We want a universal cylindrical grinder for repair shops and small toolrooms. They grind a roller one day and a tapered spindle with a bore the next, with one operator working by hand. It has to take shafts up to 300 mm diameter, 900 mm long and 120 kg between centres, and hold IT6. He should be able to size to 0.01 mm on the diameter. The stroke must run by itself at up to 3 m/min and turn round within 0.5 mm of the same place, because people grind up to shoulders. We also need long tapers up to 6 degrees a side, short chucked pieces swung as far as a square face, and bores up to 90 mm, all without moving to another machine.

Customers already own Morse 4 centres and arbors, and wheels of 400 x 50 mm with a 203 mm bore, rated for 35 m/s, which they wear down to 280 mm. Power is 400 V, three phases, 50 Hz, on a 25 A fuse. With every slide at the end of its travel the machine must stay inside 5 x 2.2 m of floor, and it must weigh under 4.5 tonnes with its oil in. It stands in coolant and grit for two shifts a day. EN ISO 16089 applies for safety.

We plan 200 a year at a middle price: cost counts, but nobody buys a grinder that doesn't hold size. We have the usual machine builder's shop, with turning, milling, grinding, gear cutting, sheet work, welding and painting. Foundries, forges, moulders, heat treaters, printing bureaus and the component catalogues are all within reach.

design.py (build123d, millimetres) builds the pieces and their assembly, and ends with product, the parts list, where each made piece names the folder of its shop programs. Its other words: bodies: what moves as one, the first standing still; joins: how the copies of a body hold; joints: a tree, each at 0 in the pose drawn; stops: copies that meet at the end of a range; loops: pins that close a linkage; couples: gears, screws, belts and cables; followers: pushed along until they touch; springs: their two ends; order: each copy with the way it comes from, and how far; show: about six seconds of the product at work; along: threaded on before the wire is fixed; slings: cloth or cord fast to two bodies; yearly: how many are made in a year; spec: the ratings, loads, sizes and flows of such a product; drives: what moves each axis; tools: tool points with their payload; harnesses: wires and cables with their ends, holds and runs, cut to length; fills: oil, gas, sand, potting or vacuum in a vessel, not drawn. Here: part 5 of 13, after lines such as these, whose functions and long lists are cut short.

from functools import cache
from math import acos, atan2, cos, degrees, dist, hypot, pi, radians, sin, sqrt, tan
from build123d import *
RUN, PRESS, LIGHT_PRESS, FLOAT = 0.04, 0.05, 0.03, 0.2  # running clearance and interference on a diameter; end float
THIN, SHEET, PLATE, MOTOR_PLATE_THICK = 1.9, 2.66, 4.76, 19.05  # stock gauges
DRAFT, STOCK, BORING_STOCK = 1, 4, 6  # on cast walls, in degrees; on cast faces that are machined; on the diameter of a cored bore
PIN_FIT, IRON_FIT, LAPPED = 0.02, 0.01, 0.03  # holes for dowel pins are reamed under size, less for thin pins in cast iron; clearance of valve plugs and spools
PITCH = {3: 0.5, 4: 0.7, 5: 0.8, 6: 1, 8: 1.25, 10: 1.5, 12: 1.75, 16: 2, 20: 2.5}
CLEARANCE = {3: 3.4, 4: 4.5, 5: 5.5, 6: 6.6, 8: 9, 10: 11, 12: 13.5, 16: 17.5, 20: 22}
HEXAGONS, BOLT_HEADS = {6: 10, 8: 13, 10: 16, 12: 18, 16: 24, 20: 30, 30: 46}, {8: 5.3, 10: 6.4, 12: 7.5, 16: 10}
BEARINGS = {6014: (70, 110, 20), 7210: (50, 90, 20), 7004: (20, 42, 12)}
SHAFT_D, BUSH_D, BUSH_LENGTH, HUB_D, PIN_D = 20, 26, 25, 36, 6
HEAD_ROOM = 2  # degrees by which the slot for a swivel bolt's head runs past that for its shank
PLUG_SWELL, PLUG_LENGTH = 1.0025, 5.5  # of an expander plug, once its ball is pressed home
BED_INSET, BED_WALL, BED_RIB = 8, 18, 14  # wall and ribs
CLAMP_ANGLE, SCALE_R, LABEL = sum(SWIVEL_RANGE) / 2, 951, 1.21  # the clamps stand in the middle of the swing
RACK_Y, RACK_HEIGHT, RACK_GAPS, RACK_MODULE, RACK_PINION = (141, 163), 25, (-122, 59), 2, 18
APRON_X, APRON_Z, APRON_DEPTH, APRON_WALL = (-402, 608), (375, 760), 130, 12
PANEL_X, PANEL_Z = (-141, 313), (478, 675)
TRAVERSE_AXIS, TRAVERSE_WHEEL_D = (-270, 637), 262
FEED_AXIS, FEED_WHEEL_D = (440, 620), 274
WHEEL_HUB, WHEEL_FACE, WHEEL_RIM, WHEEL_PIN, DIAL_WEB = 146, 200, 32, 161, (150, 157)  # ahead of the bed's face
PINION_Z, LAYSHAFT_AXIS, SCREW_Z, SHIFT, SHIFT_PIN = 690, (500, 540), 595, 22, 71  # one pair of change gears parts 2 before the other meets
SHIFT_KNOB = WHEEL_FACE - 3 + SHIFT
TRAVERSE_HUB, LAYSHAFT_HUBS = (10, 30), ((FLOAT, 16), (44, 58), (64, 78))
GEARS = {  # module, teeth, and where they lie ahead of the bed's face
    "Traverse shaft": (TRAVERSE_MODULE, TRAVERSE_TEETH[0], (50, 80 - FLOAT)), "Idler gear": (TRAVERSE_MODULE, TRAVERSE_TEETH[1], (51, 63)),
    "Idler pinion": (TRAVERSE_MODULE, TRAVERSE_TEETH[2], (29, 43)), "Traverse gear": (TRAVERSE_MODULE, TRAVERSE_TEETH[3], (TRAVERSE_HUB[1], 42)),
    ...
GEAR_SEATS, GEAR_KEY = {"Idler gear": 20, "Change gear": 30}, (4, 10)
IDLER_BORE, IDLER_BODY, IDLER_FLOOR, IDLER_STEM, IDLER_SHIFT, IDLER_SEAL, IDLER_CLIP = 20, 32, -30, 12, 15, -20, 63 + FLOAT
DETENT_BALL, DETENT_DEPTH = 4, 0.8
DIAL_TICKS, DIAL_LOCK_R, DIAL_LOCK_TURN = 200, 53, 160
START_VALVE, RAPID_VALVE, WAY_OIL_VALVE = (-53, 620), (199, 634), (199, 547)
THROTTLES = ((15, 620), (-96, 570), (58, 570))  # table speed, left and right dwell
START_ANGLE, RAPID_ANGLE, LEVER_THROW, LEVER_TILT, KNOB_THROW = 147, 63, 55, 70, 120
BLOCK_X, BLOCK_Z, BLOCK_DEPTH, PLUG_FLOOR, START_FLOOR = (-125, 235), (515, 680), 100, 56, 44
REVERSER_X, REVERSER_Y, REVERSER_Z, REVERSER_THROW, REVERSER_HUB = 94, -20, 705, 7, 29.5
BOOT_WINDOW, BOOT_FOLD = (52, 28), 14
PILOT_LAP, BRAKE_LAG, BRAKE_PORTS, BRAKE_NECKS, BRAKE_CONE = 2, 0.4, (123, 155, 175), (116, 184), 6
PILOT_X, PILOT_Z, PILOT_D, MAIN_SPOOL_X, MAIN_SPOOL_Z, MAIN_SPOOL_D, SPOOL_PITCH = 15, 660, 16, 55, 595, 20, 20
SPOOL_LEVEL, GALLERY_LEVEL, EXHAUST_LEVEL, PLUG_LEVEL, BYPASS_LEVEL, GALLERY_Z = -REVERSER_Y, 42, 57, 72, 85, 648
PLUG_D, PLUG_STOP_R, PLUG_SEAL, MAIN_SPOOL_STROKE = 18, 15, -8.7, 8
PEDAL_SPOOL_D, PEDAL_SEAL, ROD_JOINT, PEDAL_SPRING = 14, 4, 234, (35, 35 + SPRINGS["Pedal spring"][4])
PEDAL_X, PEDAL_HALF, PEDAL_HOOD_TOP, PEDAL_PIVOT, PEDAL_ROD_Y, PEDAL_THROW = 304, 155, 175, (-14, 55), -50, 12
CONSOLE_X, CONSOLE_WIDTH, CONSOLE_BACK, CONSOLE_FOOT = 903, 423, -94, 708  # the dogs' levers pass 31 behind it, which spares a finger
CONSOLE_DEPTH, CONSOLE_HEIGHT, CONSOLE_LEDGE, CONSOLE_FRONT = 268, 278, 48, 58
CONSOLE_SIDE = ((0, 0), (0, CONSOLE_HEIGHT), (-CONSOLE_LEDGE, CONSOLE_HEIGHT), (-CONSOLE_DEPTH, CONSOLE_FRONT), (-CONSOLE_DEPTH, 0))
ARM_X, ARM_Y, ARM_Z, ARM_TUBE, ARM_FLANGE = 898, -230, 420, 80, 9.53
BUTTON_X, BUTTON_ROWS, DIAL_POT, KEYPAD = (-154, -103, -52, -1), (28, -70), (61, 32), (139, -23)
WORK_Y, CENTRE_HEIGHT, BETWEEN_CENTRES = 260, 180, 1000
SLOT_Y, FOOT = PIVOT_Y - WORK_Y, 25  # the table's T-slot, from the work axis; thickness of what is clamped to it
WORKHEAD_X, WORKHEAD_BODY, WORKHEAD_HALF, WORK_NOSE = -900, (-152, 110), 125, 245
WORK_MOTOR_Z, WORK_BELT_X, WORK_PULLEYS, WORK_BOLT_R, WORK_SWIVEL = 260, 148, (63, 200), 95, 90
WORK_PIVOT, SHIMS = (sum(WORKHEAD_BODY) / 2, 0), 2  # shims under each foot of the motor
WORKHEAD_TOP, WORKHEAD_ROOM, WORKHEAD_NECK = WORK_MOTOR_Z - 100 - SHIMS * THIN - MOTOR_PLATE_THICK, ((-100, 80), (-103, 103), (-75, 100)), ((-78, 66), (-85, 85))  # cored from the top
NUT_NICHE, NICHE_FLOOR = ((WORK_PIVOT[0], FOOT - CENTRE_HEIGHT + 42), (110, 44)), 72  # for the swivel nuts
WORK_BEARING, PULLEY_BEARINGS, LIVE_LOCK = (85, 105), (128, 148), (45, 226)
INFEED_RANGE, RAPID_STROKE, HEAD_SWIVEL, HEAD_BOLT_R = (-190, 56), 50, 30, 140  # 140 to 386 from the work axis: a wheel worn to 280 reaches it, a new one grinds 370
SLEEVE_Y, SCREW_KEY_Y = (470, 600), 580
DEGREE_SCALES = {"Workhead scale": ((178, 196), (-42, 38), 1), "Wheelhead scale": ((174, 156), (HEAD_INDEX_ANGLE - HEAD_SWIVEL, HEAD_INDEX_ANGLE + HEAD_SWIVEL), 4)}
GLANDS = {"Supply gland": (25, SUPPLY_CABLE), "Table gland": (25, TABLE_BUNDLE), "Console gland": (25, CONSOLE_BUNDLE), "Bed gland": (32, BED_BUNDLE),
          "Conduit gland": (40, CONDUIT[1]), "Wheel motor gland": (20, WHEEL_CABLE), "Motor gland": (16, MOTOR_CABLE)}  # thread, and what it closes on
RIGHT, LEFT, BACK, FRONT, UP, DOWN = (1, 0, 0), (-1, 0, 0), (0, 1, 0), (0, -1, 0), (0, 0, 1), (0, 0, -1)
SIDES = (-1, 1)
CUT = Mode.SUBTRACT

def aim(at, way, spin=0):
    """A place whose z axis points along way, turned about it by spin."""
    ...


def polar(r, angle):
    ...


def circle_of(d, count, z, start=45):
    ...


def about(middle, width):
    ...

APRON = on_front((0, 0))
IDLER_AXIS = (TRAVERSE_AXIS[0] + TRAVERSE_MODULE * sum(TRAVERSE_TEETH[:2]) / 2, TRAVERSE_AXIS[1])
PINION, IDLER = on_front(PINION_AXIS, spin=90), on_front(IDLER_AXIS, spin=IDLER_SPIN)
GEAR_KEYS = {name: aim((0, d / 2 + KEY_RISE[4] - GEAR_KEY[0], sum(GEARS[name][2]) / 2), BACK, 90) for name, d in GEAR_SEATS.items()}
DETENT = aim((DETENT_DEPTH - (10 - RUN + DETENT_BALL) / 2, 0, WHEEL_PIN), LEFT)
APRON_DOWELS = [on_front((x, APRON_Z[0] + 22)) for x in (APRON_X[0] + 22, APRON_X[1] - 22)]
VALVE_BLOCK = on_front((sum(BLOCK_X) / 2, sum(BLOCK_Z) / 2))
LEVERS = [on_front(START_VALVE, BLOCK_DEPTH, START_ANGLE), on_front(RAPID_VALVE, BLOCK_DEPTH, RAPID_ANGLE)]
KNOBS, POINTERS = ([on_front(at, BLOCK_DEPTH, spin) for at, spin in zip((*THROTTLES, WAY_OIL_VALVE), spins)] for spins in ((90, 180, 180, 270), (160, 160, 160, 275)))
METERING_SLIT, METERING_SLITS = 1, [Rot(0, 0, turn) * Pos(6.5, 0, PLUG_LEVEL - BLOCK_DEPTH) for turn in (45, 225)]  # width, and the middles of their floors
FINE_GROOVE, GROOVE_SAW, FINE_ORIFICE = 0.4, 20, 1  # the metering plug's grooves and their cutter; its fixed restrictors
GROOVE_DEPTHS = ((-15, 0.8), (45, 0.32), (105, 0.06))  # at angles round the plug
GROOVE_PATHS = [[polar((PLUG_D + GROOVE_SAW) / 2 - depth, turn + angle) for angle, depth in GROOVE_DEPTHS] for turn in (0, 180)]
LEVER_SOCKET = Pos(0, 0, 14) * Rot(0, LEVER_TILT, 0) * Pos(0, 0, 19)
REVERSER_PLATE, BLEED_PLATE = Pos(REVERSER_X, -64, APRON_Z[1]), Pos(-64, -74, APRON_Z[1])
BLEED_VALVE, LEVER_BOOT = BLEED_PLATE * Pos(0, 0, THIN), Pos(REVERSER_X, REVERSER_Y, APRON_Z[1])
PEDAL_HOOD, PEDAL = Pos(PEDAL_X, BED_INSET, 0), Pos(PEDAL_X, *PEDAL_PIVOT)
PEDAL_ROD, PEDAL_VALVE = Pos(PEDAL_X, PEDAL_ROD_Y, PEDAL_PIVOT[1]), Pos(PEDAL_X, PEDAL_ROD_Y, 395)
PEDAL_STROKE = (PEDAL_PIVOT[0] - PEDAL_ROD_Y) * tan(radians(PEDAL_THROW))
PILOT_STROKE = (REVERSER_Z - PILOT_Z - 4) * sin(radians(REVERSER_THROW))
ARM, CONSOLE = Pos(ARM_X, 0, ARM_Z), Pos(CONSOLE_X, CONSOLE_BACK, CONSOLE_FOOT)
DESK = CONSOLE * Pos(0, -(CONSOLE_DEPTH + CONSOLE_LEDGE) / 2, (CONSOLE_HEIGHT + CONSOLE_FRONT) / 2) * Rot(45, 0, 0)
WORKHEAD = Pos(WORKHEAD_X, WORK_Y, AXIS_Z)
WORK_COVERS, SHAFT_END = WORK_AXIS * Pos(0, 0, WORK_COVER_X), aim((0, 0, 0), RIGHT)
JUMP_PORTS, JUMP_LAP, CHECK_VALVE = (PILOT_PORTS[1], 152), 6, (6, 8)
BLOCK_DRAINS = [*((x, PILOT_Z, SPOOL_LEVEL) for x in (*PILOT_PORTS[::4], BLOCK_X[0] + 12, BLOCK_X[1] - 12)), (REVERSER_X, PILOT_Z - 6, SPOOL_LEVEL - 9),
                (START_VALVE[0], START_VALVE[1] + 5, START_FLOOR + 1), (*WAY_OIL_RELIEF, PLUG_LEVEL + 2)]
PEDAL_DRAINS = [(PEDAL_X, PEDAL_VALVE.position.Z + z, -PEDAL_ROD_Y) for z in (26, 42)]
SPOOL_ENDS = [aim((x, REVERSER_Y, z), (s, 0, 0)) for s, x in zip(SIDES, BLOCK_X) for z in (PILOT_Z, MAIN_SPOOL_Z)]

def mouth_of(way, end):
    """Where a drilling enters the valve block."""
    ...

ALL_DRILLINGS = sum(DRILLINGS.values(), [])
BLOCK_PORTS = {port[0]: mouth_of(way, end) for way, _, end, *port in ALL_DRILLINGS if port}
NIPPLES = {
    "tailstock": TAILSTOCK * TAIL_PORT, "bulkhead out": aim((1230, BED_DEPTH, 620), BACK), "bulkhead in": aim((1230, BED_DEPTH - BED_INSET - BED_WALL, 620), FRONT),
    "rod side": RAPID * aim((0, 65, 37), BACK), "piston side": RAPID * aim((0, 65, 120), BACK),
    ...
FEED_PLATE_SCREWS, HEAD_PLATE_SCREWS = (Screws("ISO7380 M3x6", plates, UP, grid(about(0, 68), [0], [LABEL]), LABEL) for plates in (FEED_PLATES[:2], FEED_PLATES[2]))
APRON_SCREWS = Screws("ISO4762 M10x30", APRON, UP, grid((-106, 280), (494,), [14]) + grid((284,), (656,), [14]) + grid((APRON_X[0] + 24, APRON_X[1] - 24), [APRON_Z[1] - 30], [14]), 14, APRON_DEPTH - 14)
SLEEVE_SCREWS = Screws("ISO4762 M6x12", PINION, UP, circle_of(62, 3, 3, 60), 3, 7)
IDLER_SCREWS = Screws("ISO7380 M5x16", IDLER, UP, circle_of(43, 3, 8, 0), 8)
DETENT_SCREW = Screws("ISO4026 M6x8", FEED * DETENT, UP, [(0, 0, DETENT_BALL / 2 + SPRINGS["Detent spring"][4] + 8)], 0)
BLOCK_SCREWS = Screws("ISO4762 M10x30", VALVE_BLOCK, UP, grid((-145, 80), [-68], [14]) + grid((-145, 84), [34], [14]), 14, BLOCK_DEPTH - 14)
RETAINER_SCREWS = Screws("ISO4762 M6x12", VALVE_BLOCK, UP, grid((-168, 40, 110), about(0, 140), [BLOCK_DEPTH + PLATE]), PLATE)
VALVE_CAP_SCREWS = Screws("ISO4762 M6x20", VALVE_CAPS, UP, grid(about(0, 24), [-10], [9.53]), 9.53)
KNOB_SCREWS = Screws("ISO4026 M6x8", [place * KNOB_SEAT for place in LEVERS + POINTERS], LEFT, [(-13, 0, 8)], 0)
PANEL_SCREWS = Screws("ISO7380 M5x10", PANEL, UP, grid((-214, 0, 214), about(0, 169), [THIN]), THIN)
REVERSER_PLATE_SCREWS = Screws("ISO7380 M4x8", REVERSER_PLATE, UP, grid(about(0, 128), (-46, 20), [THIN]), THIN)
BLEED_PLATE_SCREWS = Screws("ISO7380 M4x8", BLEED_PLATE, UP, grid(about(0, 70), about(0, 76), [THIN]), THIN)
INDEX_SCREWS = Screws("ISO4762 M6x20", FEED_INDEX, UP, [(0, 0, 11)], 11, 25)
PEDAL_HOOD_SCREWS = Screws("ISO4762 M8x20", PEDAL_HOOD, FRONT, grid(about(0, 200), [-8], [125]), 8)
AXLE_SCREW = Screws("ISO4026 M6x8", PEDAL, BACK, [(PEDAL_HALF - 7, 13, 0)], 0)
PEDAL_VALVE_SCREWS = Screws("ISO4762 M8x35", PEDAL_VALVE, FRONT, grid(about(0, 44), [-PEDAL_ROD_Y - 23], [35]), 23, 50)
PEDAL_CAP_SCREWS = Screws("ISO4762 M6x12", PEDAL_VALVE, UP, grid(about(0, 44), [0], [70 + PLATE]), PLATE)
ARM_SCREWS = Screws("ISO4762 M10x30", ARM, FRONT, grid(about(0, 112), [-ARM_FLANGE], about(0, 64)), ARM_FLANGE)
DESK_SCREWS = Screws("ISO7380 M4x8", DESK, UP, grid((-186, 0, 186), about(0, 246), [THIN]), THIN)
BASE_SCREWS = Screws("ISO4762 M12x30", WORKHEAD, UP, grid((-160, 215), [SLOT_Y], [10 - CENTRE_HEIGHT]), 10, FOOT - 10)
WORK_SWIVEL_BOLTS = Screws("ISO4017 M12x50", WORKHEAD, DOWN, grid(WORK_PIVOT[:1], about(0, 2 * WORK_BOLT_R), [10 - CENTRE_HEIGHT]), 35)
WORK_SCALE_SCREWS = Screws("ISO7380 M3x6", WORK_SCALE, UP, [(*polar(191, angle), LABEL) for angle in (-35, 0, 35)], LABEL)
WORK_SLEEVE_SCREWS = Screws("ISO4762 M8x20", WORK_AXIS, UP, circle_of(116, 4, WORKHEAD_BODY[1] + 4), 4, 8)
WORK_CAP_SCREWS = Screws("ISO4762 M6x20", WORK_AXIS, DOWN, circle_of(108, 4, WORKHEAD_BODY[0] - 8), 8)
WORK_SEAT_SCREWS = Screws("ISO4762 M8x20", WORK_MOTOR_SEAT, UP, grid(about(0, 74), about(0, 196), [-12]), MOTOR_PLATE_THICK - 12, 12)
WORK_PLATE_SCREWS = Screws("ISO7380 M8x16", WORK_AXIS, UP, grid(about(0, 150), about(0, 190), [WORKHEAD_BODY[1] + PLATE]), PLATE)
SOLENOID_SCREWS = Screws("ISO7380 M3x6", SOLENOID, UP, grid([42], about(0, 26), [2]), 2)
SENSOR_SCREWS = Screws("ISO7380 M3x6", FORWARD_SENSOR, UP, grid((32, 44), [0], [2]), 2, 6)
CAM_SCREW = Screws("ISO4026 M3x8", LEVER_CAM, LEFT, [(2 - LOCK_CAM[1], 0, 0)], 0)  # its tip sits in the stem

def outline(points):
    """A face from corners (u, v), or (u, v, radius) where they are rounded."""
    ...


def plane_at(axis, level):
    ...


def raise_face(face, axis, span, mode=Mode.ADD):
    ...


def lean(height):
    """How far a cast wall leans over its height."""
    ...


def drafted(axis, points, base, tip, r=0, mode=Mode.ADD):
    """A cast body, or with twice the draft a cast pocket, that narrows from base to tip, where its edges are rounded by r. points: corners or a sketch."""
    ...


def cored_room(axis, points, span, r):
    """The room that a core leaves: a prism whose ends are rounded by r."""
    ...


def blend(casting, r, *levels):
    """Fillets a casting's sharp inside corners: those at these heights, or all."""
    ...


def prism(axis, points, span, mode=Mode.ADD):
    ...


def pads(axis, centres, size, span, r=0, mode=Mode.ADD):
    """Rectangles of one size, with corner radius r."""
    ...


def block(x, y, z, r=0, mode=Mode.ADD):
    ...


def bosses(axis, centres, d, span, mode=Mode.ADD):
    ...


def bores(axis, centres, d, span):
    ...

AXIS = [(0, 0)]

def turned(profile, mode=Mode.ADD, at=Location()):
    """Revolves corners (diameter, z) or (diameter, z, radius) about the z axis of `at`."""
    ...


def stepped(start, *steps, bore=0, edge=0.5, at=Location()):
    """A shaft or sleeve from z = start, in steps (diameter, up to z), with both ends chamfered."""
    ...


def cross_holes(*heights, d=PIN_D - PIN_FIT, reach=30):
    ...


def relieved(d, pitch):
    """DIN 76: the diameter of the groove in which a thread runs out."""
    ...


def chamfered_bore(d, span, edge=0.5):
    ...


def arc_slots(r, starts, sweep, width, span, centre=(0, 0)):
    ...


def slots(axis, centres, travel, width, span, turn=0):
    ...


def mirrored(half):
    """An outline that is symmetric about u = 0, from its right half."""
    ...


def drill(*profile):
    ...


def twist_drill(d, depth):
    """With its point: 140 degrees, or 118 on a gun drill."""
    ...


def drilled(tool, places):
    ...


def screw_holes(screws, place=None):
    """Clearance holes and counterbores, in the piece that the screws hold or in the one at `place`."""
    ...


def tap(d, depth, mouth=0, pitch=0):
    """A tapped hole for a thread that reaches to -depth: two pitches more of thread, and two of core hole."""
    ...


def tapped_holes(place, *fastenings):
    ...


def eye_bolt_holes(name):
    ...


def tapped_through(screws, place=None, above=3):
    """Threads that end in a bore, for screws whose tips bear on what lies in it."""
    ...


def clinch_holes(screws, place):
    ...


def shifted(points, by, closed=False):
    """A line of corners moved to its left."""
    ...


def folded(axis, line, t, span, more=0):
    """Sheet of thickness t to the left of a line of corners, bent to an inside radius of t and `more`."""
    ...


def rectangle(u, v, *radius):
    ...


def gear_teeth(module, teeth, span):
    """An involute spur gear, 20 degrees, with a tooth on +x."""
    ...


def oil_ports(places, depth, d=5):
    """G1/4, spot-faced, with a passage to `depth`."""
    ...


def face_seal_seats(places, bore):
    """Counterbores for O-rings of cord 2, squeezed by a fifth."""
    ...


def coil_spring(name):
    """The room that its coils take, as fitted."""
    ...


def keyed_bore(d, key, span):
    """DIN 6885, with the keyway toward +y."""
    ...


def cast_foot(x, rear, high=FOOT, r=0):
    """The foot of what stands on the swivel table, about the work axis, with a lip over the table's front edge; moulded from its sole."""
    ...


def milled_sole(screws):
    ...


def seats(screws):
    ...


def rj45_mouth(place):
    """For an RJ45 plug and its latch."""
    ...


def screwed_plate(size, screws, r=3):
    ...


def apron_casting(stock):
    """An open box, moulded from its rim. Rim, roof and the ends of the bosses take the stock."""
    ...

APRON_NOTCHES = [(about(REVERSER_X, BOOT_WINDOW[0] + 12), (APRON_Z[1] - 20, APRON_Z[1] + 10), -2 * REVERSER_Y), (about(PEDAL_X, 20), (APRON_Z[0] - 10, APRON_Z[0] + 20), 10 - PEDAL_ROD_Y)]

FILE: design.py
def make_apron():
    inside = APRON_DEPTH - APRON_WALL
    with BuildPart() as apron:
        add(apron_casting(0))
        split(bisect_by=Plane.XY)
        split(bisect_by=plane_at("Y", APRON_Z[1]))
        bores("Z", [TRAVERSE_AXIS, FEED_AXIS], BUSH_D, (80, WHEEL_HUB))
        bores("Z", [LAYSHAFT_AXIS], BUSH_D, (inside - BUSH_LENGTH, inside))
        bores("Z", [IDLER_AXIS], 19, (80, inside))
        bores("Z", [START_VALVE, RAPID_VALVE, WAY_OIL_VALVE, *THROTTLES], 18, (inside, APRON_DEPTH))
        for x, z, depth in APRON_NOTCHES:
            block(x, z, (0, depth), mode=CUT)
        bores("Y", [(BLEED_PLATE.position.X, -BLEED_PLATE.position.Y)], 16, (APRON_Z[1] - 20, APRON_Z[1]))
        drilled(drill((8, 0), (8, 14)), [APRON.inverse() * place for place in APRON_DOWELS])
        screw_holes(APRON_SCREWS)
        tapped_holes(APRON, PANEL_SCREWS, FEED_PLATE_SCREWS, REVERSER_PLATE_SCREWS, BLEED_PLATE_SCREWS, INDEX_SCREWS)
    return apron.part


def make_valve_panel():
    middle = Vector(sum(PANEL_X) / 2, sum(PANEL_Z) / 2)
    with BuildPart() as panel:
        pads("Z", AXIS, (PANEL_X[1] - PANEL_X[0], PANEL_Z[1] - PANEL_Z[0]), (0, THIN), 12)
        bores("Z", [tuple(Vector(at) - middle) for at in (START_VALVE, RAPID_VALVE, WAY_OIL_VALVE, *THROTTLES)], 12, (0, THIN))
        screw_holes(PANEL_SCREWS)
    return panel.part


def make_reverser_plate():
    """Bedded on sealant on the apron and against the bed; it carries the lever's boot."""
    with BuildPart() as plate:
        block(about(0, 148), (-58, -REVERSER_PLATE.position.Y), (0, THIN), 4)
        pads(REVERSER_PLATE.inverse() * LEVER_BOOT, AXIS, BOOT_WINDOW, (0, THIN), 8, CUT)
        screw_holes(REVERSER_PLATE_SCREWS)
    return plate.part


def make_lever_boot():
    """Its rim grips the plate and its collar the reversing lever; the fold between them rolls, and keeps coolant and grit from the pilot spool."""
    window = lambda grow, span, mode=Mode.ADD: pads("Z", AXIS, [size + 2 * grow for size in BOOT_WINDOW], span, 8 + grow, mode)
    with BuildPart() as boot:
        window(0, (-BOOT_FOLD, THIN))
        for span in ((-2, 0), (THIN, THIN + 2)):
            window(2.5, span)
        window(-1.2, (1.2 - BOOT_FOLD, THIN + 2), CUT)
        pads("Z", AXIS, (31, 17), (-BOOT_FOLD, 4.5), 2)
        pads("Z", AXIS, (28.6, 14.6), (-BOOT_FOLD, 3.3), 0.8, CUT)
        pads("Z", AXIS, (11.8, 11.8), (3.3, 4.5), mode=CUT)
    return boot.part


def make_bleed_plate():
    with BuildPart() as plate:
        add(screwed_plate((86, 92), BLEED_PLATE_SCREWS))
        bores("Z", AXIS, 17, (0, THIN))
    return plate.part


BLEED_TAILS = [aim(at, DOWN) for at in circle_of(9, 3, -34, 0)]


def make_bleed_valve():
    """Opened for a few full strokes, it lets out the air that these drive from the crown of the cylinder into the valve block."""
    with BuildPart() as valve:
        stepped(-26, (16, 0), (26, 18), edge=1.5)
        for place in BLEED_TAILS:
            bosses(place, AXIS, 3, (-9, 0))
    return valve.part


def wheel_dish(d):
    """Corners of the handwheel's hollow face, which stays as cast."""
    return [(d - 58, WHEEL_FACE), (d - 70, WHEEL_FACE - 11, 8), (52, WHEEL_FACE - 25, 6), (44, WHEEL_FACE - 4)]


def handwheel_casting(d, stock):
    """Parted at the back of its rim."""
    back, (lip, *dish) = WHEEL_FACE - WHEEL_RIM - stock, wheel_dish(d)
    with BuildPart() as casting:
        turned([(0, WHEEL_HUB - stock), (45 + 2 * stock, WHEEL_HUB - stock), (46 + 2 * stock, back, 3), (d + 2 * stock + 2, back), (d + 2 * stock, WHEEL_FACE + stock, 8),
                (lip[0] + stock, WHEEL_FACE + stock), lip, *dish, (0, dish[-1][1])])
    return casting.part


def handwheel(d):
    """A dished disc with a broad rim and a tapped hole for the crank on +x."""
    back = WHEEL_FACE - WHEEL_RIM
    turned([(0, WHEEL_HUB), (44, WHEEL_HUB), (45, WHEEL_HUB + 0.5), (45, back, 3), (d, back, 4), (d, WHEEL_FACE, 10), *wheel_dish(d), (0, WHEEL_FACE - 4)])
    bores("Z", AXIS, SHAFT_D, (WHEEL_HUB, WHEEL_FACE))
    drilled(tap(10, 14), [Pos(d / 2 - 18, 0, WHEEL_FACE)])


def make_traverse_handwheel():
    with BuildPart() as wheel:
        handwheel(TRAVERSE_WHEEL_D)
        cross_holes(WHEEL_PIN, d=PIN_D - IRON_FIT)
    return wheel.part

def make_feed_handwheel():
    with BuildPart() as wheel:
        handwheel(FEED_WHEEL_D)
        bores("X", [(0, WHEEL_PIN)], PIN_D - IRON_FIT, (0, 30))
        bores("X", [(0, WHEEL_PIN)], DETENT_SCREW.d, (-30, 0))
        bores("Z", [polar(DIAL_LOCK_R, DIAL_LOCK_TURN)], 8, (WHEEL_HUB, WHEEL_FACE))
        turned(rectangle((42.5, 46), (DIAL_WEB[0] - 1.75, DIAL_WEB[0] + 0.1)), CUT)  # DIN 471
    return wheel.part


def make_handwheel_pin():
    """ISO 8735: it sits in a blind hole, and is drawn by the thread in its end."""
    with BuildPart() as pin:
        stepped(0, (PIN_D, 16))
        drilled(tap(4, 6), [Pos(0, 0, 16)])
    return pin.part


def make_crank_handle():
    with BuildPart() as handle:
        turned([(0, -14), (10, -14), (10, 0), (18, 0), (18, 6), (15, 18, 20), (27, 62, 30), (22, 80, 8), (0, 80)])
    return handle.part


DIAL_D, TICK_D, TICK_LENGTHS = FEED_WHEEL_D - 8, 0.8, (4.5, 2.5, 2.5, 2.5, 2.5)


def make_feed_dial():
    """Slips on the handwheel's hub to be zeroed; a tick is 0.01 coarse, 0.0025 fine."""
    d, back, face = DIAL_D, WHEEL_HUB + 1, WHEEL_FACE - WHEEL_RIM - 1
    with BuildPart() as dial:
        turned([(45 + RUN, DIAL_WEB[0]), (66, DIAL_WEB[0]), (66, back), (d, back), (d, face - 0.5), (d - 1, face), (d - 20, face), (d - 20, DIAL_WEB[1]), (45 + RUN, DIAL_WEB[1])])
        for k, length in enumerate(TICK_LENGTHS):
            bores("Z", circle_of(d, DIAL_TICKS, 0, 0)[k::len(TICK_LENGTHS)], TICK_D, (back, back + length))
        cross_holes(WHEEL_PIN, d=7, reach=d)  # lets the handwheel's pin and the detent through
    return dial.part


def make_feed_index():
    with BuildPart() as index:
        prism("Z", [(-12, 0), (-6, -10), (14, -10, 6), (14, 10, 6), (-6, 10)], (0, 36))
        screw_holes(INDEX_SCREWS)
    return index.part


def make_thumb_screw():
    with BuildPart() as screw:
        stepped(DIAL_WEB[1], (8, WHEEL_FACE - 15), (18, WHEEL_FACE - 3))
    return screw.part


def make_traverse_shaft():
    with BuildPart() as shaft:
        stepped(78, (18, 92), (SHAFT_D - RUN, WHEEL_FACE - 2))
        gear_teeth(*GEARS["Traverse shaft"])
        cross_holes(WHEEL_PIN)
    return shaft.part


def make_idler_cylinder():
    """With the start lever at run, oil pushes the idler out of mesh, and the handwheel stands still."""
    mouth = GEARS["Idler pinion"][2][0] - 2
    with BuildPart() as cylinder:
        stepped(IDLER_FLOOR - 18, (IDLER_BODY - RUN, 0), (54, 8), (30, mouth))
        drilled(drill((IDLER_BORE + 2, mouth), (IDLER_BORE, mouth - 2.5), (IDLER_BORE, IDLER_FLOOR)), [Location()])
        oil_ports([IDLER.inverse() * NIPPLES["idler cylinder"]], 20)
        screw_holes(IDLER_SCREWS)
    return cylinder.part


def make_idler_piston():
    """The idler turns on its stem."""
    d = IDLER_BORE - RUN
    with BuildPart() as piston:
        stepped(IDLER_FLOOR, (d, IDLER_SEAL - 1.35), (IDLER_BORE - 3.2, IDLER_SEAL + 1.35), (d, GEARS["Idler pinion"][2][0]), (IDLER_STEM - RUN, IDLER_CLIP), (10, IDLER_CLIP + 1.25),
                (IDLER_STEM - RUN, APRON_DEPTH - APRON_WALL - IDLER_SHIFT), edge=1)
    return piston.part


def make_idler_spring():
    return coil_spring("Idler spring")


def make_gear_key():
    with BuildPart() as key:
        with BuildSketch():
            SlotOverall(GEAR_KEY[1], GEAR_KEY[0])
        extrude(amount=GEAR_KEY[0])
    return key.part


def keyed_pinion(name, gear, neck, bore):
    """Its gear is pressed and keyed onto it."""
    (start, end), seat = GEARS[name][2], GEARS[gear][2]
    with BuildPart() as pinion:
        stepped(end - 1, (neck, seat[0]), (GEAR_SEATS[gear] + LIGHT_PRESS, seat[1]))
        gear_teeth(*GEARS[name])
        bores("Z", AXIS, bore, (start, seat[1]))
        add(GEAR_KEYS[gear] * make_gear_key(), mode=CUT)
    return pinion.part


def make_idler_pinion():
    return keyed_pinion("Idler pinion", "Idler gear", 23, IDLER_STEM)


def spur_gear(name, hub=None):
    """With a cross pin through the middle of its hub, or else with a keyway."""
    span, d = GEARS[name][2], GEAR_SEATS.get(name, SHAFT_D)
    with BuildPart() as gear:
        gear_teeth(*GEARS[name])
        if hub:
            bosses("Z", AXIS, HUB_D, hub)
            cross_holes(sum(hub) / 2)
        else:
            keyed_bore(d, GEAR_KEY[0], span)
        chamfered_bore(d, (min(*span, *hub or span), max(*span, *hub or span)))
    return gear.part


def make_idler_gear():
    return spur_gear("Idler gear")


def make_traverse_gear():
    return spur_gear("Traverse gear", TRAVERSE_HUB)


def make_rack_pinion():
    with BuildPart() as pinion:
        stepped(-RACK_Y[0] - 1, (SHAFT_D - RUN, GEARS["Traverse gear"][2][1]))
        gear_teeth(*GEARS["Rack pinion"])
        cross_holes(sum(TRAVERSE_HUB) / 2)
    return pinion.part


def make_pinion_sleeve():
    with BuildPart() as sleeve:
        stepped(1 + FLOAT - RACK_Y[0], (45 - RUN, 0), (78, TRAVERSE_HUB[0] - FLOAT), bore=SHAFT_D)
        screw_holes(SLEEVE_SCREWS)
    return sleeve.part


def make_feed_wheel_shaft():
    """Hollow, for the rod that shifts the change gear."""
    with BuildPart() as shaft:
        stepped(33, (SHAFT_D - RUN, 89), (32, 95 - FLOAT), (SHAFT_D - RUN, WHEEL_FACE - 4), bore=10)
        slots("X", [(0, SHIFT_PIN - SHIFT / 2)], SHIFT - 0.1, 4.1, (-12, 12), 90)
        bores("X", [(0, WHEEL_PIN)], PIN_D - PIN_FIT, (0, 12))
        bores("X", [(0, WHEEL_PIN)], DETENT_BALL + 0.1, (-12, 0))
    return shaft.part


def make_change_pinion():
    with BuildPart() as pinion:
        add(keyed_pinion("Change pinion", "Change gear", 34, SHAFT_D))
        cross_holes(SHIFT_PIN, d=4 - PIN_FIT)
    return pinion.part


def make_change_gear():
    return spur_gear("Change gear")


def make_shift_rod():
    """Pulled for the coarse feed, pushed for the fine; a ball drops into a groove at each."""
    with BuildPart() as rod:
        stepped(SHIFT_PIN - 8, (10 - RUN, SHIFT_KNOB), (relieved(6, 1), SHIFT_KNOB + 2), (6, SHIFT_KNOB + 9))
        with Locations((0, 0, WHEEL_PIN), (0, 0, WHEEL_PIN + SHIFT)):
            Torus(-DETENT.position.X, DETENT_BALL / 2, mode=CUT)
        cross_holes(SHIFT_PIN, d=4 - PIN_FIT)
    return rod.part


def make_detent_spring():
    return coil_spring("Detent spring")


def make_shift_knob():
    with BuildPart() as knob:
        turned([(6, 0), (26, 0, 2), (26, 14, 5), (0, 14), (0, 11), (6, 11)])
    return knob.part


def make_layshaft():
    with BuildPart() as shaft:
        stepped(-BUSH_LENGTH, (SHAFT_D - RUN, APRON_DEPTH - APRON_WALL - 2), edge=1)
        cross_holes(*(sum(hub) / 2 for hub in LAYSHAFT_HUBS))
    return shaft.part


def make_final_pinion():
    return spur_gear("Final pinion", LAYSHAFT_HUBS[0])


def make_fine_gear():
    return spur_gear("Fine gear", LAYSHAFT_HUBS[1])


def make_coarse_gear():
    return spur_gear("Coarse gear", LAYSHAFT_HUBS[2])


def make_final_gear():
    return spur_gear("Final gear", LAYSHAFT_HUBS[0])


def make_feed_shaft():
    """Runs back through the bed; the feed screw's cross key slides in its slotted sleeve."""
    mouth = -SLEEVE_Y[1]
    with BuildPart() as shaft:
        stepped(mouth, (45 - RUN, -SLEEVE_Y[0]), (25, -BUSH_LENGTH - FLOAT), (SHAFT_D - RUN, 30), edge=1)
        bores("Z", AXIS, 25, (mouth, mouth + 110))
        slots("X", [(0, mouth)], 2 * (RAPID_STROKE + 30), 8.1, (-25, 25), 90)
        cross_holes(sum(LAYSHAFT_HUBS[0]) / 2)
    return shaft.part


# ---------------------------------------------------------------- Valves and pedal


def drains(place, holes, d):
    """From a valve's sole into the bed, each sealed by an O-ring."""
    for x, z, depth in holes:
        bores(place.inverse() * APRON, [(x, z)], d, (0, depth))
    face_seal_seats([place.inverse() * mouth for mouth in drain_mouths(holes)], 7)


def drain_mouths(holes):
    return [aim((x, 0, z), BACK) for x, z, _ in holes]


LEVER_WELL, LEVER_WELL_FLOOR = rectangle(about(REVERSER_X - sum(BLOCK_X) / 2, 27), about(-REVERSER_Y, 20), 7), PILOT_Z - sum(BLOCK_Z) / 2 - 10


def make_valve_block():
    """Start, rapid, throttle, dwell and way oil plugs from the front; pilot and reversing spools across."""
    local = lambda place: VALVE_BLOCK.inverse() * place
    x, y = about(0, BLOCK_X[1] - BLOCK_X[0]), about(0, BLOCK_Z[1] - BLOCK_Z[0])
    with BuildPart() as body:
        block(x, y, (0, BLOCK_DEPTH))
        for floor, places in ((START_FLOOR, LEVERS[:1]), (PLUG_FLOOR, LEVERS[1:] + KNOBS)):
            drilled(drill((41, 0), (41, -6 - FLOAT), (PLUG_D, -6 - FLOAT), (PLUG_D, floor - BLOCK_DEPTH)), map(local, places))
        drilled(twist_drill(PLUG_D, BLOCK_DEPTH - START_FLOOR), [local(LEVERS[0])])
        drilled(drill((4 - IRON_FIT, 0), (4 - IRON_FIT, -18)), [local(place) * Pos(PLUG_STOP_R, 0, 0) for place in LEVERS + KNOBS])
        for z, d in ((PILOT_Z, PILOT_D), (MAIN_SPOOL_Z, MAIN_SPOOL_D)):
            bores("X", [(z - sum(BLOCK_Z) / 2, -REVERSER_Y)], d, x)
        face_seal_seats(map(local, SPOOL_ENDS), MAIN_SPOOL_D + 1)
        prism("Y", LEVER_WELL, (LEVER_WELL_FLOOR, y[1]), CUT)
        add([local(mouth_of(way, end)) * twist_drill(d, ((APRON * Pos(end)).position - mouth_of(way, end).position).length + d / 2 + 1) for way, d, end, *_ in ALL_DRILLINGS], mode=CUT)
        oil_ports(map(local, BLOCK_PORTS.values()), 16)
        drilled(drill((5, 0), (5, GALLERY_LEVEL - BLOCK_DEPTH)), map(local, (LEVERS[1], KNOBS[3])))
        drains(VALVE_BLOCK, BLOCK_DRAINS, 6)
        eye_bolt_holes("Valve block")
        screw_holes(BLOCK_SCREWS)
        tapped_holes(VALVE_BLOCK, RETAINER_SCREWS, VALVE_CAP_SCREWS)
    return body.part


def make_plug_retainer():
    with BuildPart() as plate:
        block(about(0, BLOCK_X[1] - BLOCK_X[0]), about(0, BLOCK_Z[1] - BLOCK_Z[0]), (BLOCK_DEPTH, BLOCK_DEPTH + PLATE), 3)
        bores("Z", [tuple((VALVE_BLOCK.inverse() * place).position) for place in LEVERS + KNOBS], 11, (BLOCK_DEPTH, APRON_DEPTH))
        bores("Z", seats(BLOCK_SCREWS), 18, (BLOCK_DEPTH, APRON_DEPTH))
        screw_holes(RETAINER_SCREWS)
        tapped_holes(VALVE_BLOCK, SOLENOID_SCREWS, SENSOR_SCREWS)
    return plate.part


def valve_plug(start, sweep, floor=PLUG_FLOOR):
    """A rotary plug; a pin in the block runs in the arc slot of its collar, and its O-ring keeps it where it is set."""
    d = PLUG_D - LAPPED
    stepped(floor - BLOCK_DEPTH + 2, (d, PLUG_SEAL - 1), (PLUG_D - 2.4, PLUG_SEAL + 1), (d, -6.1), (40, -0.1), (10, APRON_DEPTH - BLOCK_DEPTH + 18))
    arc_slots(PLUG_STOP_R, [start], sweep, 4.1, (-7, 0))


def plug_way(level, angle, d, span=about(0, PLUG_D)):
    bores(aim((0, 0, level - BLOCK_DEPTH), (*polar(1, angle), 0)), AXIS, d, span)


def plug_inlet():
    bores("Z", AXIS, 7, (-BLOCK_DEPTH, PLUG_LEVEL + 4 - BLOCK_DEPTH))


def plug_flute(levels, angle):
    slots(aim((0, 0, sum(levels) / 2 - BLOCK_DEPTH), UP, angle) * aim((0, 0, 0), RIGHT), AXIS, levels[1] - levels[0], 5, (5.5, PLUG_D), 90)


RAPID_FLUTES, START_FLUTE = (180 - RAPID_ANGLE, -LEVER_THROW - RAPID_ANGLE), 270 - START_ANGLE


def make_rapid_plug():
    """Oil from its core goes to one side of the piston; two flutes drain the other side."""
    with BuildPart() as plug:
        valve_plug(-LEVER_THROW, LEVER_THROW)
        plug_inlet()
        for angle in RAPID_FLUTES:
            plug_way(PLUG_LEVEL, angle + 180, 5, (0, PLUG_D))
            plug_flute((PLUG_LEVEL, BYPASS_LEVEL), angle)
        turned(rectangle((12, PLUG_D), about(BYPASS_LEVEL - BLOCK_DEPTH, 6)), CUT)
        drilled(twist_drill(3.1, CAM_SCREW.length), CAM_SCREW.seen_from(LEVERS[1]))
    return plug.part


def make_start_plug():
    """At stop it shuts the exhaust and joins the cylinder's ends, and its flute drains the idler cylinder: the handwheel then moves the table."""
    with BuildPart() as plug:
        valve_plug(0, LEVER_THROW, START_FLOOR)
        plug_way(EXHAUST_LEVEL, 90 + LEVER_THROW - START_ANGLE, 5)
        plug_flute((START_FLOOR, EXHAUST_LEVEL), START_FLUTE)
        plug_way(BYPASS_LEVEL, 90 - START_ANGLE, 6)
        plug_way(PLUG_LEVEL, 90 + LEVER_THROW - START_ANGLE, 6)
    return plug.part


def make_throttle_plug():
    """Wide open at its stop. Turned on, it meters the oil through two slits that run out on its face."""
    with BuildPart() as plug:
        valve_plug(0, KNOB_THROW)
        plug_inlet()
        plug_way(PLUG_LEVEL, 0, 6)
        for place in METERING_SLITS:
            pads(place, [(PLUG_D / 2, 0)], (PLUG_D, PLUG_D), about(0, METERING_SLIT), mode=CUT)
    return plug.part


def make_metering_plug():
    """For the dwells and the way oil. All oil passes a fixed orifice, and then a groove that grows shallower over the knob's whole throw and never quite shuts."""
    with BuildPart() as plug:
        valve_plug(0, KNOB_THROW)
        plug_inlet()
        plug_way(PLUG_LEVEL, GROOVE_DEPTHS[0][0], FINE_ORIFICE)
        with BuildSketch() as grooves:
            for path in GROOVE_PATHS:
                SlotArc(Edge.make_three_point_arc(*path), GROOVE_SAW)
        raise_face(grooves.sketch, "Z", about(PLUG_LEVEL - BLOCK_DEPTH, FINE_GROOVE), CUT)
    return plug.part


def valve_spool(d, travel, supply_x, land, ends):
    """Five ways: a land on the supply, and a neck to each side of it. ends: how far along the bed its outer lands reach."""
    half, middle = (BLOCK_X[1] - BLOCK_X[0]) / 2 - travel, supply_x - sum(BLOCK_X) / 2
    far, (left, right) = 2 * SPOOL_PITCH - land, (x - sum(BLOCK_X) / 2 for x in ends)
    stepped(-half, (d - 6, left), (d - LAPPED, middle - far), (d - 6, middle - land), (d - LAPPED, middle + land), (d - 6, middle + far), (d - LAPPED, right), (d - 6, half))


def make_pilot_spool():
    """The table's exhaust passes a land with a cone on each side. As a dog pushes the spool over, one cone chokes it, and stops the table at one place whatever its speed."""
    middle, land = BRAKE_PORTS[1] - sum(BLOCK_X) / 2, 4 - PILOT_LAP - BRAKE_LAG
    with BuildPart() as spool:
        valve_spool(PILOT_D, PILOT_STROKE, PILOT_X, 3 + PILOT_LAP, (BLOCK_X[0] + 19, BLOCK_X[1] - 19))
        for s, x in zip(SIDES, BRAKE_NECKS):
            edge, end = middle + s * land, x - sum(BLOCK_X) / 2
            turned([(PILOT_D, edge), (PILOT_D - LAPPED, edge), (PILOT_D - 6, edge + s * BRAKE_CONE), (PILOT_D - 6, end), (PILOT_D, end)], CUT)
        pads("Y", [(0, REVERSER_X - sum(BLOCK_X) / 2)], (20, 12.1), (-3, 10), mode=CUT)
    return spool.part


def make_reversing_spool():
    with BuildPart() as spool:
        valve_spool(MAIN_SPOOL_D, MAIN_SPOOL_STROKE, MAIN_SPOOL_X, MAIN_SPOOL_STROKE - 1, [x + s * JUMP_LAP for s, x in zip(SIDES, JUMP_PORTS)])
    return spool.part


def make_check_valve():
    """An insert that is expanded in its drilling; ball and spring lie between its two bores."""
    d, length = CHECK_VALVE
    with BuildPart() as insert:
        stepped(0, (d * PLUG_SWELL, length))
        for span in ((0, 2), (length - 3, length)):
            bores("Z", AXIS, 3.5, span)
    return insert.part


def make_valve_cap():
    with BuildPart() as cap:
        pads("Z", AXIS, (38, 100), (0, VALVE_CAP_SCREWS.grip), 3)
        screw_holes(VALVE_CAP_SCREWS)
    return cap.part


def make_reversing_lever():
    """The dogs strike its top; its round foot shifts the pilot spool. A wave washer keeps it where it is thrown."""
    foot = PILOT_Z - REVERSER_Z + 4
    with BuildPart() as lever:
        prism("Z", mirrored([(6, 106, 4), (6, 58), (10, 0), (4, foot)]), about(-REVERSER_Y, 12))
        for at, d in (((0, foot), 12), ((0, 0), 29)):
            bosses("Z", [at], d, about(-REVERSER_Y, 12))
        fillet([edge for edge in lever.edges().filter_by(Axis.Z) if foot + 1 < edge.center().Y < 20 and abs(edge.center().Y) > 1], 7)
        bosses("Z", AXIS, 28, (0, REVERSER_HUB))
        bores("Z", AXIS, 12, (0, 30))
    return lever.part


def make_lever_hub():
    with BuildPart() as hub:
        turned([(0, 0), (42, 0), (42, 28, 9), (0, 28)])
        bores("Z", AXIS, 10, (0, 15))
        drilled(drill((12, 10), (12, 0), (8, 0), (8, -10.5), (6.8, -10.5), (6.8, -12.5)), [LEVER_SOCKET])
        tapped_through(KNOB_SCREWS, above=10)
    return hub.part


def make_lever_handle():
    with BuildPart() as handle:
        turned([(0, -10), (6.4, -10), (8, -9.2), (8, -2), (relieved(8, PITCH[8]), -2), (relieved(8, PITCH[8]), 0), (10, 0), (10, 45), (13, 48), (18, 86, 5), (0, 86)])
    return handle.part


def make_pointer_knob():
    with BuildPart() as knob:
        turned([(0, 0), (36, 0), (34, 15, 3), (0, 15)])
        prism("Z", [(-17, -6, 3), (4, -6), (27, -1.5), (27, 1.5), (4, 6), (-17, 6, 3)], (2, 26))
        bores("Z", AXIS, 10, (0, 15))
        tapped_through(KNOB_SCREWS, above=10)
    return knob.part


def pedal_hood_casting():
    wall, depth = 16, APRON_DEPTH + BED_INSET
    half, top = PEDAL_HALF + lean(depth), PEDAL_HOOD_TOP + lean(depth)
    with BuildPart() as casting:
        drafted("Y", mirrored([(half, top, 10), (half, 14, 6), (PEDAL_HALF - wall, 14, 6), (PEDAL_HALF - wall, top - 13, 5)]), 0, -depth)
        drafted("Y", rectangle(about(0, 2 * PEDAL_HALF - wall), (24, top - 6)), 0, -8)
        fillet([edge for edge in casting.edges() if abs(edge.center().Y + 8) < 0.01 and edge.center().Z > 30], 3)
    return casting.part


def make_pedal_hood():
    with BuildPart() as hood:
        add(pedal_hood_casting())
        bores("X", [(PEDAL_PIVOT[0] - BED_INSET, PEDAL_PIVOT[1])], 10.1, about(0, 2 * PEDAL_HALF + 10))
        bores("Z", [(0, PEDAL_ROD_Y - BED_INSET)], 10.1, about(PEDAL_HOOD_TOP, 30))  # guides the rod
        tapped_through(AXLE_SCREW, PEDAL_HOOD, 11)
        screw_holes(PEDAL_HOOD_SCREWS)
    return hood.part


PEDAL_WIDTH, PEDAL_ARM, PEDAL_SOLE = 2 * PEDAL_HALF - 33, PEDAL_ROD_Y - PEDAL_PIVOT[0], -16


def pedal_casting():
    """A tread with a lug at each end and a boss for the rod. The heels on the lugs rest against the hood's back."""
    half, heel = PEDAL_WIDTH / 2, 24
    with BuildPart() as casting:
        drafted("Z", mirrored([(half, 8, 3), (half, -112, 25)]), PEDAL_SOLE, -8)
        drafted("Z", rectangle((-13, 13), about(PEDAL_ARM, 36), 5), PEDAL_SOLE, 8, 3)
        blend(casting, 3)
        for s in SIDES:
            drafted("Z", rectangle((s * (half - 26), s * (half - 0.3)), (-14, 10), 4), PEDAL_SOLE, 11, 3)
            drafted("Z", rectangle((s * (half - 22), s * (half - 6)), (2, lean(heel - PEDAL_SOLE) - PEDAL_PIVOT[0] + 1), 3), PEDAL_SOLE, heel, 2)
    return casting.part


def make_pedal():
    with BuildPart() as pedal:
        add(pedal_casting())
        prism("X", [(-PEDAL_PIVOT[0], 30), (-PEDAL_PIVOT[0], 14), (10, 14), (10, PEDAL_SOLE), (20, PEDAL_SOLE), (20, 30)], about(0, PEDAL_WIDTH), CUT)
        pads("Z", [(0, PEDAL_ARM)], (11, 23), (PEDAL_SOLE, 10), 5, CUT)
        slots("X", [(PEDAL_ARM, 0)], 4, 4.1, (-14, 14))
        bores("X", AXIS, 10.1, about(0, PEDAL_WIDTH))
    return pedal.part


def make_pedal_axle():
    with BuildPart() as axle:
        stepped(-PEDAL_HALF, (10, PEDAL_HALF))
    return axle.part


def make_pedal_rod():
    with BuildPart() as rod:
        stepped(-7, (10, ROD_JOINT - 8), (8, ROD_JOINT + 12))
        cross_holes(0, d=4 - PIN_FIT)
    return rod.part


def make_pedal_spool():
    """The pedal pulls it down against its spring, and oil reaches the tailstock."""
    seat = PEDAL_VALVE.position.Z - PEDAL_PIVOT[1]
    with BuildPart() as spool:
        stepped(ROD_JOINT, (PEDAL_SPOOL_D - LAPPED, seat + 18), (10, seat + 28), (PEDAL_SPOOL_D - LAPPED, seat + PEDAL_SPRING[0] + PEDAL_STROKE), (17, seat + PEDAL_SPRING[1]), (24, seat + 69))
        drilled(tap(8, 12), [aim((0, 0, ROD_JOINT), DOWN)])
    return spool.part


def make_pedal_spring():
    return coil_spring("Pedal spring")


PEDAL_GROOVE = ((PEDAL_SPOOL_D - 1, PEDAL_SPOOL_D + 3.3), about(PEDAL_SEAL, 2.7))  # for an O-ring of cord 2


def make_pedal_valve():
    with BuildPart() as body:
        block(about(0, 64), (-22, -PEDAL_ROD_Y), (0, 70))
        drilled(drill((25, 70), (25, PEDAL_SPRING[0]), (PEDAL_SPOOL_D, PEDAL_SPRING[0]), (PEDAL_SPOOL_D, 0)), [Location()])
        turned(rectangle(*PEDAL_GROOVE), CUT)
        face_seal_seats([Pos(0, 0, 70)], 26)
        oil_ports([PEDAL_VALVE.inverse() * NIPPLES[name] for name in ("pedal in", "pedal out")], 30, 4)
        drains(PEDAL_VALVE, PEDAL_DRAINS, 5)  # of the tailstock and of the spring's room
        screw_holes(PEDAL_VALVE_SCREWS)
        tapped_holes(PEDAL_VALVE, PEDAL_CAP_SCREWS)
    return body.part


def make_pedal_valve_cap():
    with BuildPart() as cap:
        pads("Z", AXIS, (64, 44), (70, 70 + PLATE), 3)
        screw_holes(PEDAL_CAP_SCREWS)
    return cap.part


# ---------------------------------------------------------------- Console


def make_arm_flange():
    with BuildPart() as flange:
        pads("Y", AXIS, (140, 92), (-ARM_FLANGE, 0), 6)
        bores("Y", AXIS, 64, (-ARM_FLANGE, 0))
        screw_holes(ARM_SCREWS)
    return flange.part


def mitred_tube(length):
    """Box tube 80 x 4 along z, mitred through its origin."""
    with BuildPart() as tube:
        pads("Z", AXIS, (ARM_TUBE, ARM_TUBE), (-ARM_TUBE / 2, length), 6)
        pads("Z", AXIS, (ARM_TUBE - 8, ARM_TUBE - 8), (-ARM_TUBE / 2, length), 2, CUT)
        prism("X", [(-ARM_TUBE, -ARM_TUBE), (ARM_TUBE, -ARM_TUBE), (ARM_TUBE, ARM_TUBE)], (-ARM_TUBE, ARM_TUBE), CUT)
    return tube.part


def make_console_arm():
    return mitred_tube(-ARM_Y - ARM_FLANGE)


def make_console_post():
    return mitred_tube(CONSOLE_FOOT - ARM_Z)


def make_console_desk():
    """Front, slope, top and back in one sheet."""
    with BuildPart() as desk:
        folded("X", CONSOLE_SIDE, THIN, about(0, CONSOLE_WIDTH))
        pads(CONSOLE.inverse() * DESK, AXIS, (356, 226), (-5, 5), 6, CUT)
        clinch_holes(DESK_SCREWS, CONSOLE)
    return desk.part


def make_console_side():
    corners = shifted(CONSOLE_SIDE, THIN)
    with BuildPart() as side:
        prism("X", [corners[0], *((*corner, THIN) for corner in corners[1:-1]), corners[-1]], about(0, THIN))
    return side.part


def make_console_floor():
    with BuildPart() as floor:
        block(about(0, CONSOLE_WIDTH - 2 * THIN), (THIN - CONSOLE_DEPTH, -THIN), (0, PLATE))
        bores("Z", [(ARM_X - CONSOLE_X, ARM_Y - CONSOLE_BACK)], GLANDS["Console gland"][0], (0, PLATE))
    return floor.part


def make_button_plate():
    with BuildPart() as plate:
        pads("Z", AXIS, (392, 266), (0, THIN), 4)
        bores("Z", [*((x, y) for y in BUTTON_ROWS for x in BUTTON_X), DIAL_POT], 22.5, (0, THIN))  # IEC 60947-5-1, 22 mm
        pads("Z", [KEYPAD], (64, 124), (0, THIN), mode=CUT)
        screw_holes(DESK_SCREWS)
    return plate.part


def panel_device(head, blade=False):
    """A 22 mm control with its contact block; the panel's face is z = 0."""
    with BuildPart() as device:
        turned([(0, -42), (21, -42), (21, -16), (22, -16), (22, 0), (30, 0), (30, 8, 2), *head, (0, head[-1][1])])
        if blade:
            pads("Z", AXIS, (8, 28), (8, 26), 3)
    return device.part


def make_push_button():
    return panel_device([(24, 8), (24, 13, 2)])


def make_stop_button():
    return panel_device([(22, 8), (22, 18), (40, 18, 1), (40, 32, 8)])


def make_selector_switch():
    return panel_device([(24, 8), (24, 13, 2)], blade=True)


def make_speed_dial():
    return panel_device([(24, 8), (22, 28, 3)])


def make_main_switch():
    with BuildPart() as switch:
        add(make_push_button())
        pads("Z", AXIS, (64, 64), (0, 8), 6)
        pads("Z", AXIS, (12, 52), (8, 32), 5)
    return switch.part


def make_keypad():
    with BuildPart() as keypad:
        pads("Z", AXIS, (76, 138), (0, 16), 8)
        pads("Z", AXIS, (64, 124), (-14, 0))
        pads("Z", [(0, s * 62) for s in SIDES], (20, 1), (-THIN - 2, -THIN))
        pads("Z", [(0, 40)], (64, 40), (13, 16), 4, CUT)
        rj45_mouth(aim((0, 40, -14), DOWN))
        pads("Z", [(x, y) for x in (-22, 0, 22) for y in (2, -22, -46)], (15, 12), (16, 17.5), 3)
    return keypad.part


def make_keypad_display():
    with BuildPart() as display:
        pads("Z", [(0, 40)], (64, 40), (13, 15.5), 4)
    return display.part


# ---------------------------------------------------------------- Workhead
# About the work axis, from a point between the spindle's bearings; round pieces and covers lie with z along the spindle.


def workhead_base_casting(stock):
    with BuildPart() as casting:
        cast_foot((-180, 235), WORKHEAD_HALF, FOOT + stock)
    return casting.part


def make_workhead_base():
    sole = -CENTRE_HEIGHT
    with BuildPart() as base:
        add(workhead_base_casting(0))
        milled_sole(BASE_SCREWS)
        bosses("Z", [WORK_PIVOT], 60 - RUN, (sole, sole + FOOT + 12))
        arc_slots(WORK_BOLT_R, (90, 270), WORK_SWIVEL, 12.2, (sole, sole + FOOT), WORK_PIVOT)
        arc_slots(WORK_BOLT_R, (90 - HEAD_ROOM, 270 - HEAD_ROOM), WORK_SWIVEL + 2 * HEAD_ROOM, HEXAGONS[12] + 1, (sole, sole + 10), WORK_PIVOT)  # keeps the bolts' heads from turning
        tapped_holes(WORKHEAD, WORK_SCALE_SCREWS)
    return base.part

def degree_ticks(name):
    """The angle of each tick and the radii of its ends; every fifth is longer."""
    (edge, other), (first, last), _ = DEGREE_SCALES[name]
    inward = 1 if other > edge else -1
    return [(first + k, [edge + inward * along for along in (0.5, 5 if k % 5 else 8)]) for k in range(last - first + 1)]


def degree_scale(name, screws):
    radii, (first, last), spare = DEGREE_SCALES[name]
    with BuildPart() as scale_plate:
        revolve(Rot(0, 0, first - spare) * (Plane.XZ * outline(rectangle(radii, (0, LABEL)))), Axis.Z, last - first + 2 * spare)
        with BuildSketch(Plane.XY.offset(LABEL)):
            for angle, (start, end) in degree_ticks(name):
                with PolarLocations((start + end) / 2, 1, angle):
                    Rectangle(abs(end - start), 0.2)
        extrude(amount=-0.3, mode=CUT)
        screw_holes(screws)
    return scale_plate.part


def make_workhead_scale():
    """Read against the body's front corner; the slots' ends give the right angle."""
    return degree_scale("Workhead scale", WORK_SCALE_SCREWS)


def workhead_core():
    """With prints at both ends of the bore and above the neck."""
    (x, y, z), (rear, front) = WORKHEAD_ROOM, WORKHEAD_BODY
    with BuildPart() as core:
        add(cored_room("Z", rectangle(x, y, 20), z, 8))
        waist = [(y[1] - 4, rear + 20, 12), (y[1] - 4, -92, 12), (NICHE_FLOOR - 16, -92, 12), (NICHE_FLOOR - 16, 50, 12), (y[1] - 4, 50, 12), (y[1] - 4, x[1] + 6, 12)]
        add(cored_room("Z", [(v, u, r) for u, v, r in mirrored(waist)], (-125, z[0] + 16), 6))
        drafted("Z", rectangle(*WORKHEAD_NECK, 20), z[1], WORKHEAD_TOP + 40)
        turned([(0, rear - 60), (82, rear - 40), (82, front + 40), (0, front + 60)], at=SHAFT_END)
    return core.part


def workhead_casting():
    (rear, front), shoulder, spare = WORKHEAD_BODY, 122, STOCK + 1
    plan = rectangle((rear - spare, front + spare), about(0, 2 * WORKHEAD_HALF + 2), 16)
    with BuildPart() as casting:
        drafted("Z", plan, 0, shoulder, 8)
        drafted("Z", plan, 0, FOOT - CENTRE_HEIGHT - STOCK)
        with BuildPart():
            drafted("Z", rectangle(WORKHEAD_BODY, about(0, 221)), shoulder, WORKHEAD_TOP + STOCK)
            prism("Y", [(rear + 24, shoulder), (rear + 46, WORKHEAD_TOP + STOCK), (front - 22, WORKHEAD_TOP + STOCK), (front - 12, shoulder)], about(0, 230), Mode.INTERSECT)
        blend(casting, 3, shoulder)
        add(workhead_core(), mode=CUT)
    return casting.part


def make_workhead_body():
    (rear, front), sole = WORKHEAD_BODY, FOOT - CENTRE_HEIGHT
    with BuildPart() as body:
        add(workhead_casting())
        block(WORKHEAD_BODY, (-200, 200), (sole, WORKHEAD_TOP), mode=Mode.INTERSECT)
        for s in SIDES:
            pads("Y", NUT_NICHE[:1], NUT_NICHE[1], (s * NICHE_FLOOR, s * 200), 8, CUT)
        for span in ((rear, -WORK_BEARING[1]), (WORK_BEARING[0], front)):
            bores("X", AXIS, BEARINGS[7210][1], span)
        bores("Z", [WORK_PIVOT], 60, (sole, sole + 14))
        bores("Z", seats(WORK_SWIVEL_BOLTS), CLEARANCE[12], (sole, sole + 30))
        eye_bolt_holes("Workhead body")
        tapped_holes(WORKHEAD, WORK_SLEEVE_SCREWS, WORK_CAP_SCREWS, WORK_SEAT_SCREWS, WORK_PLATE_SCREWS)
    return body.part
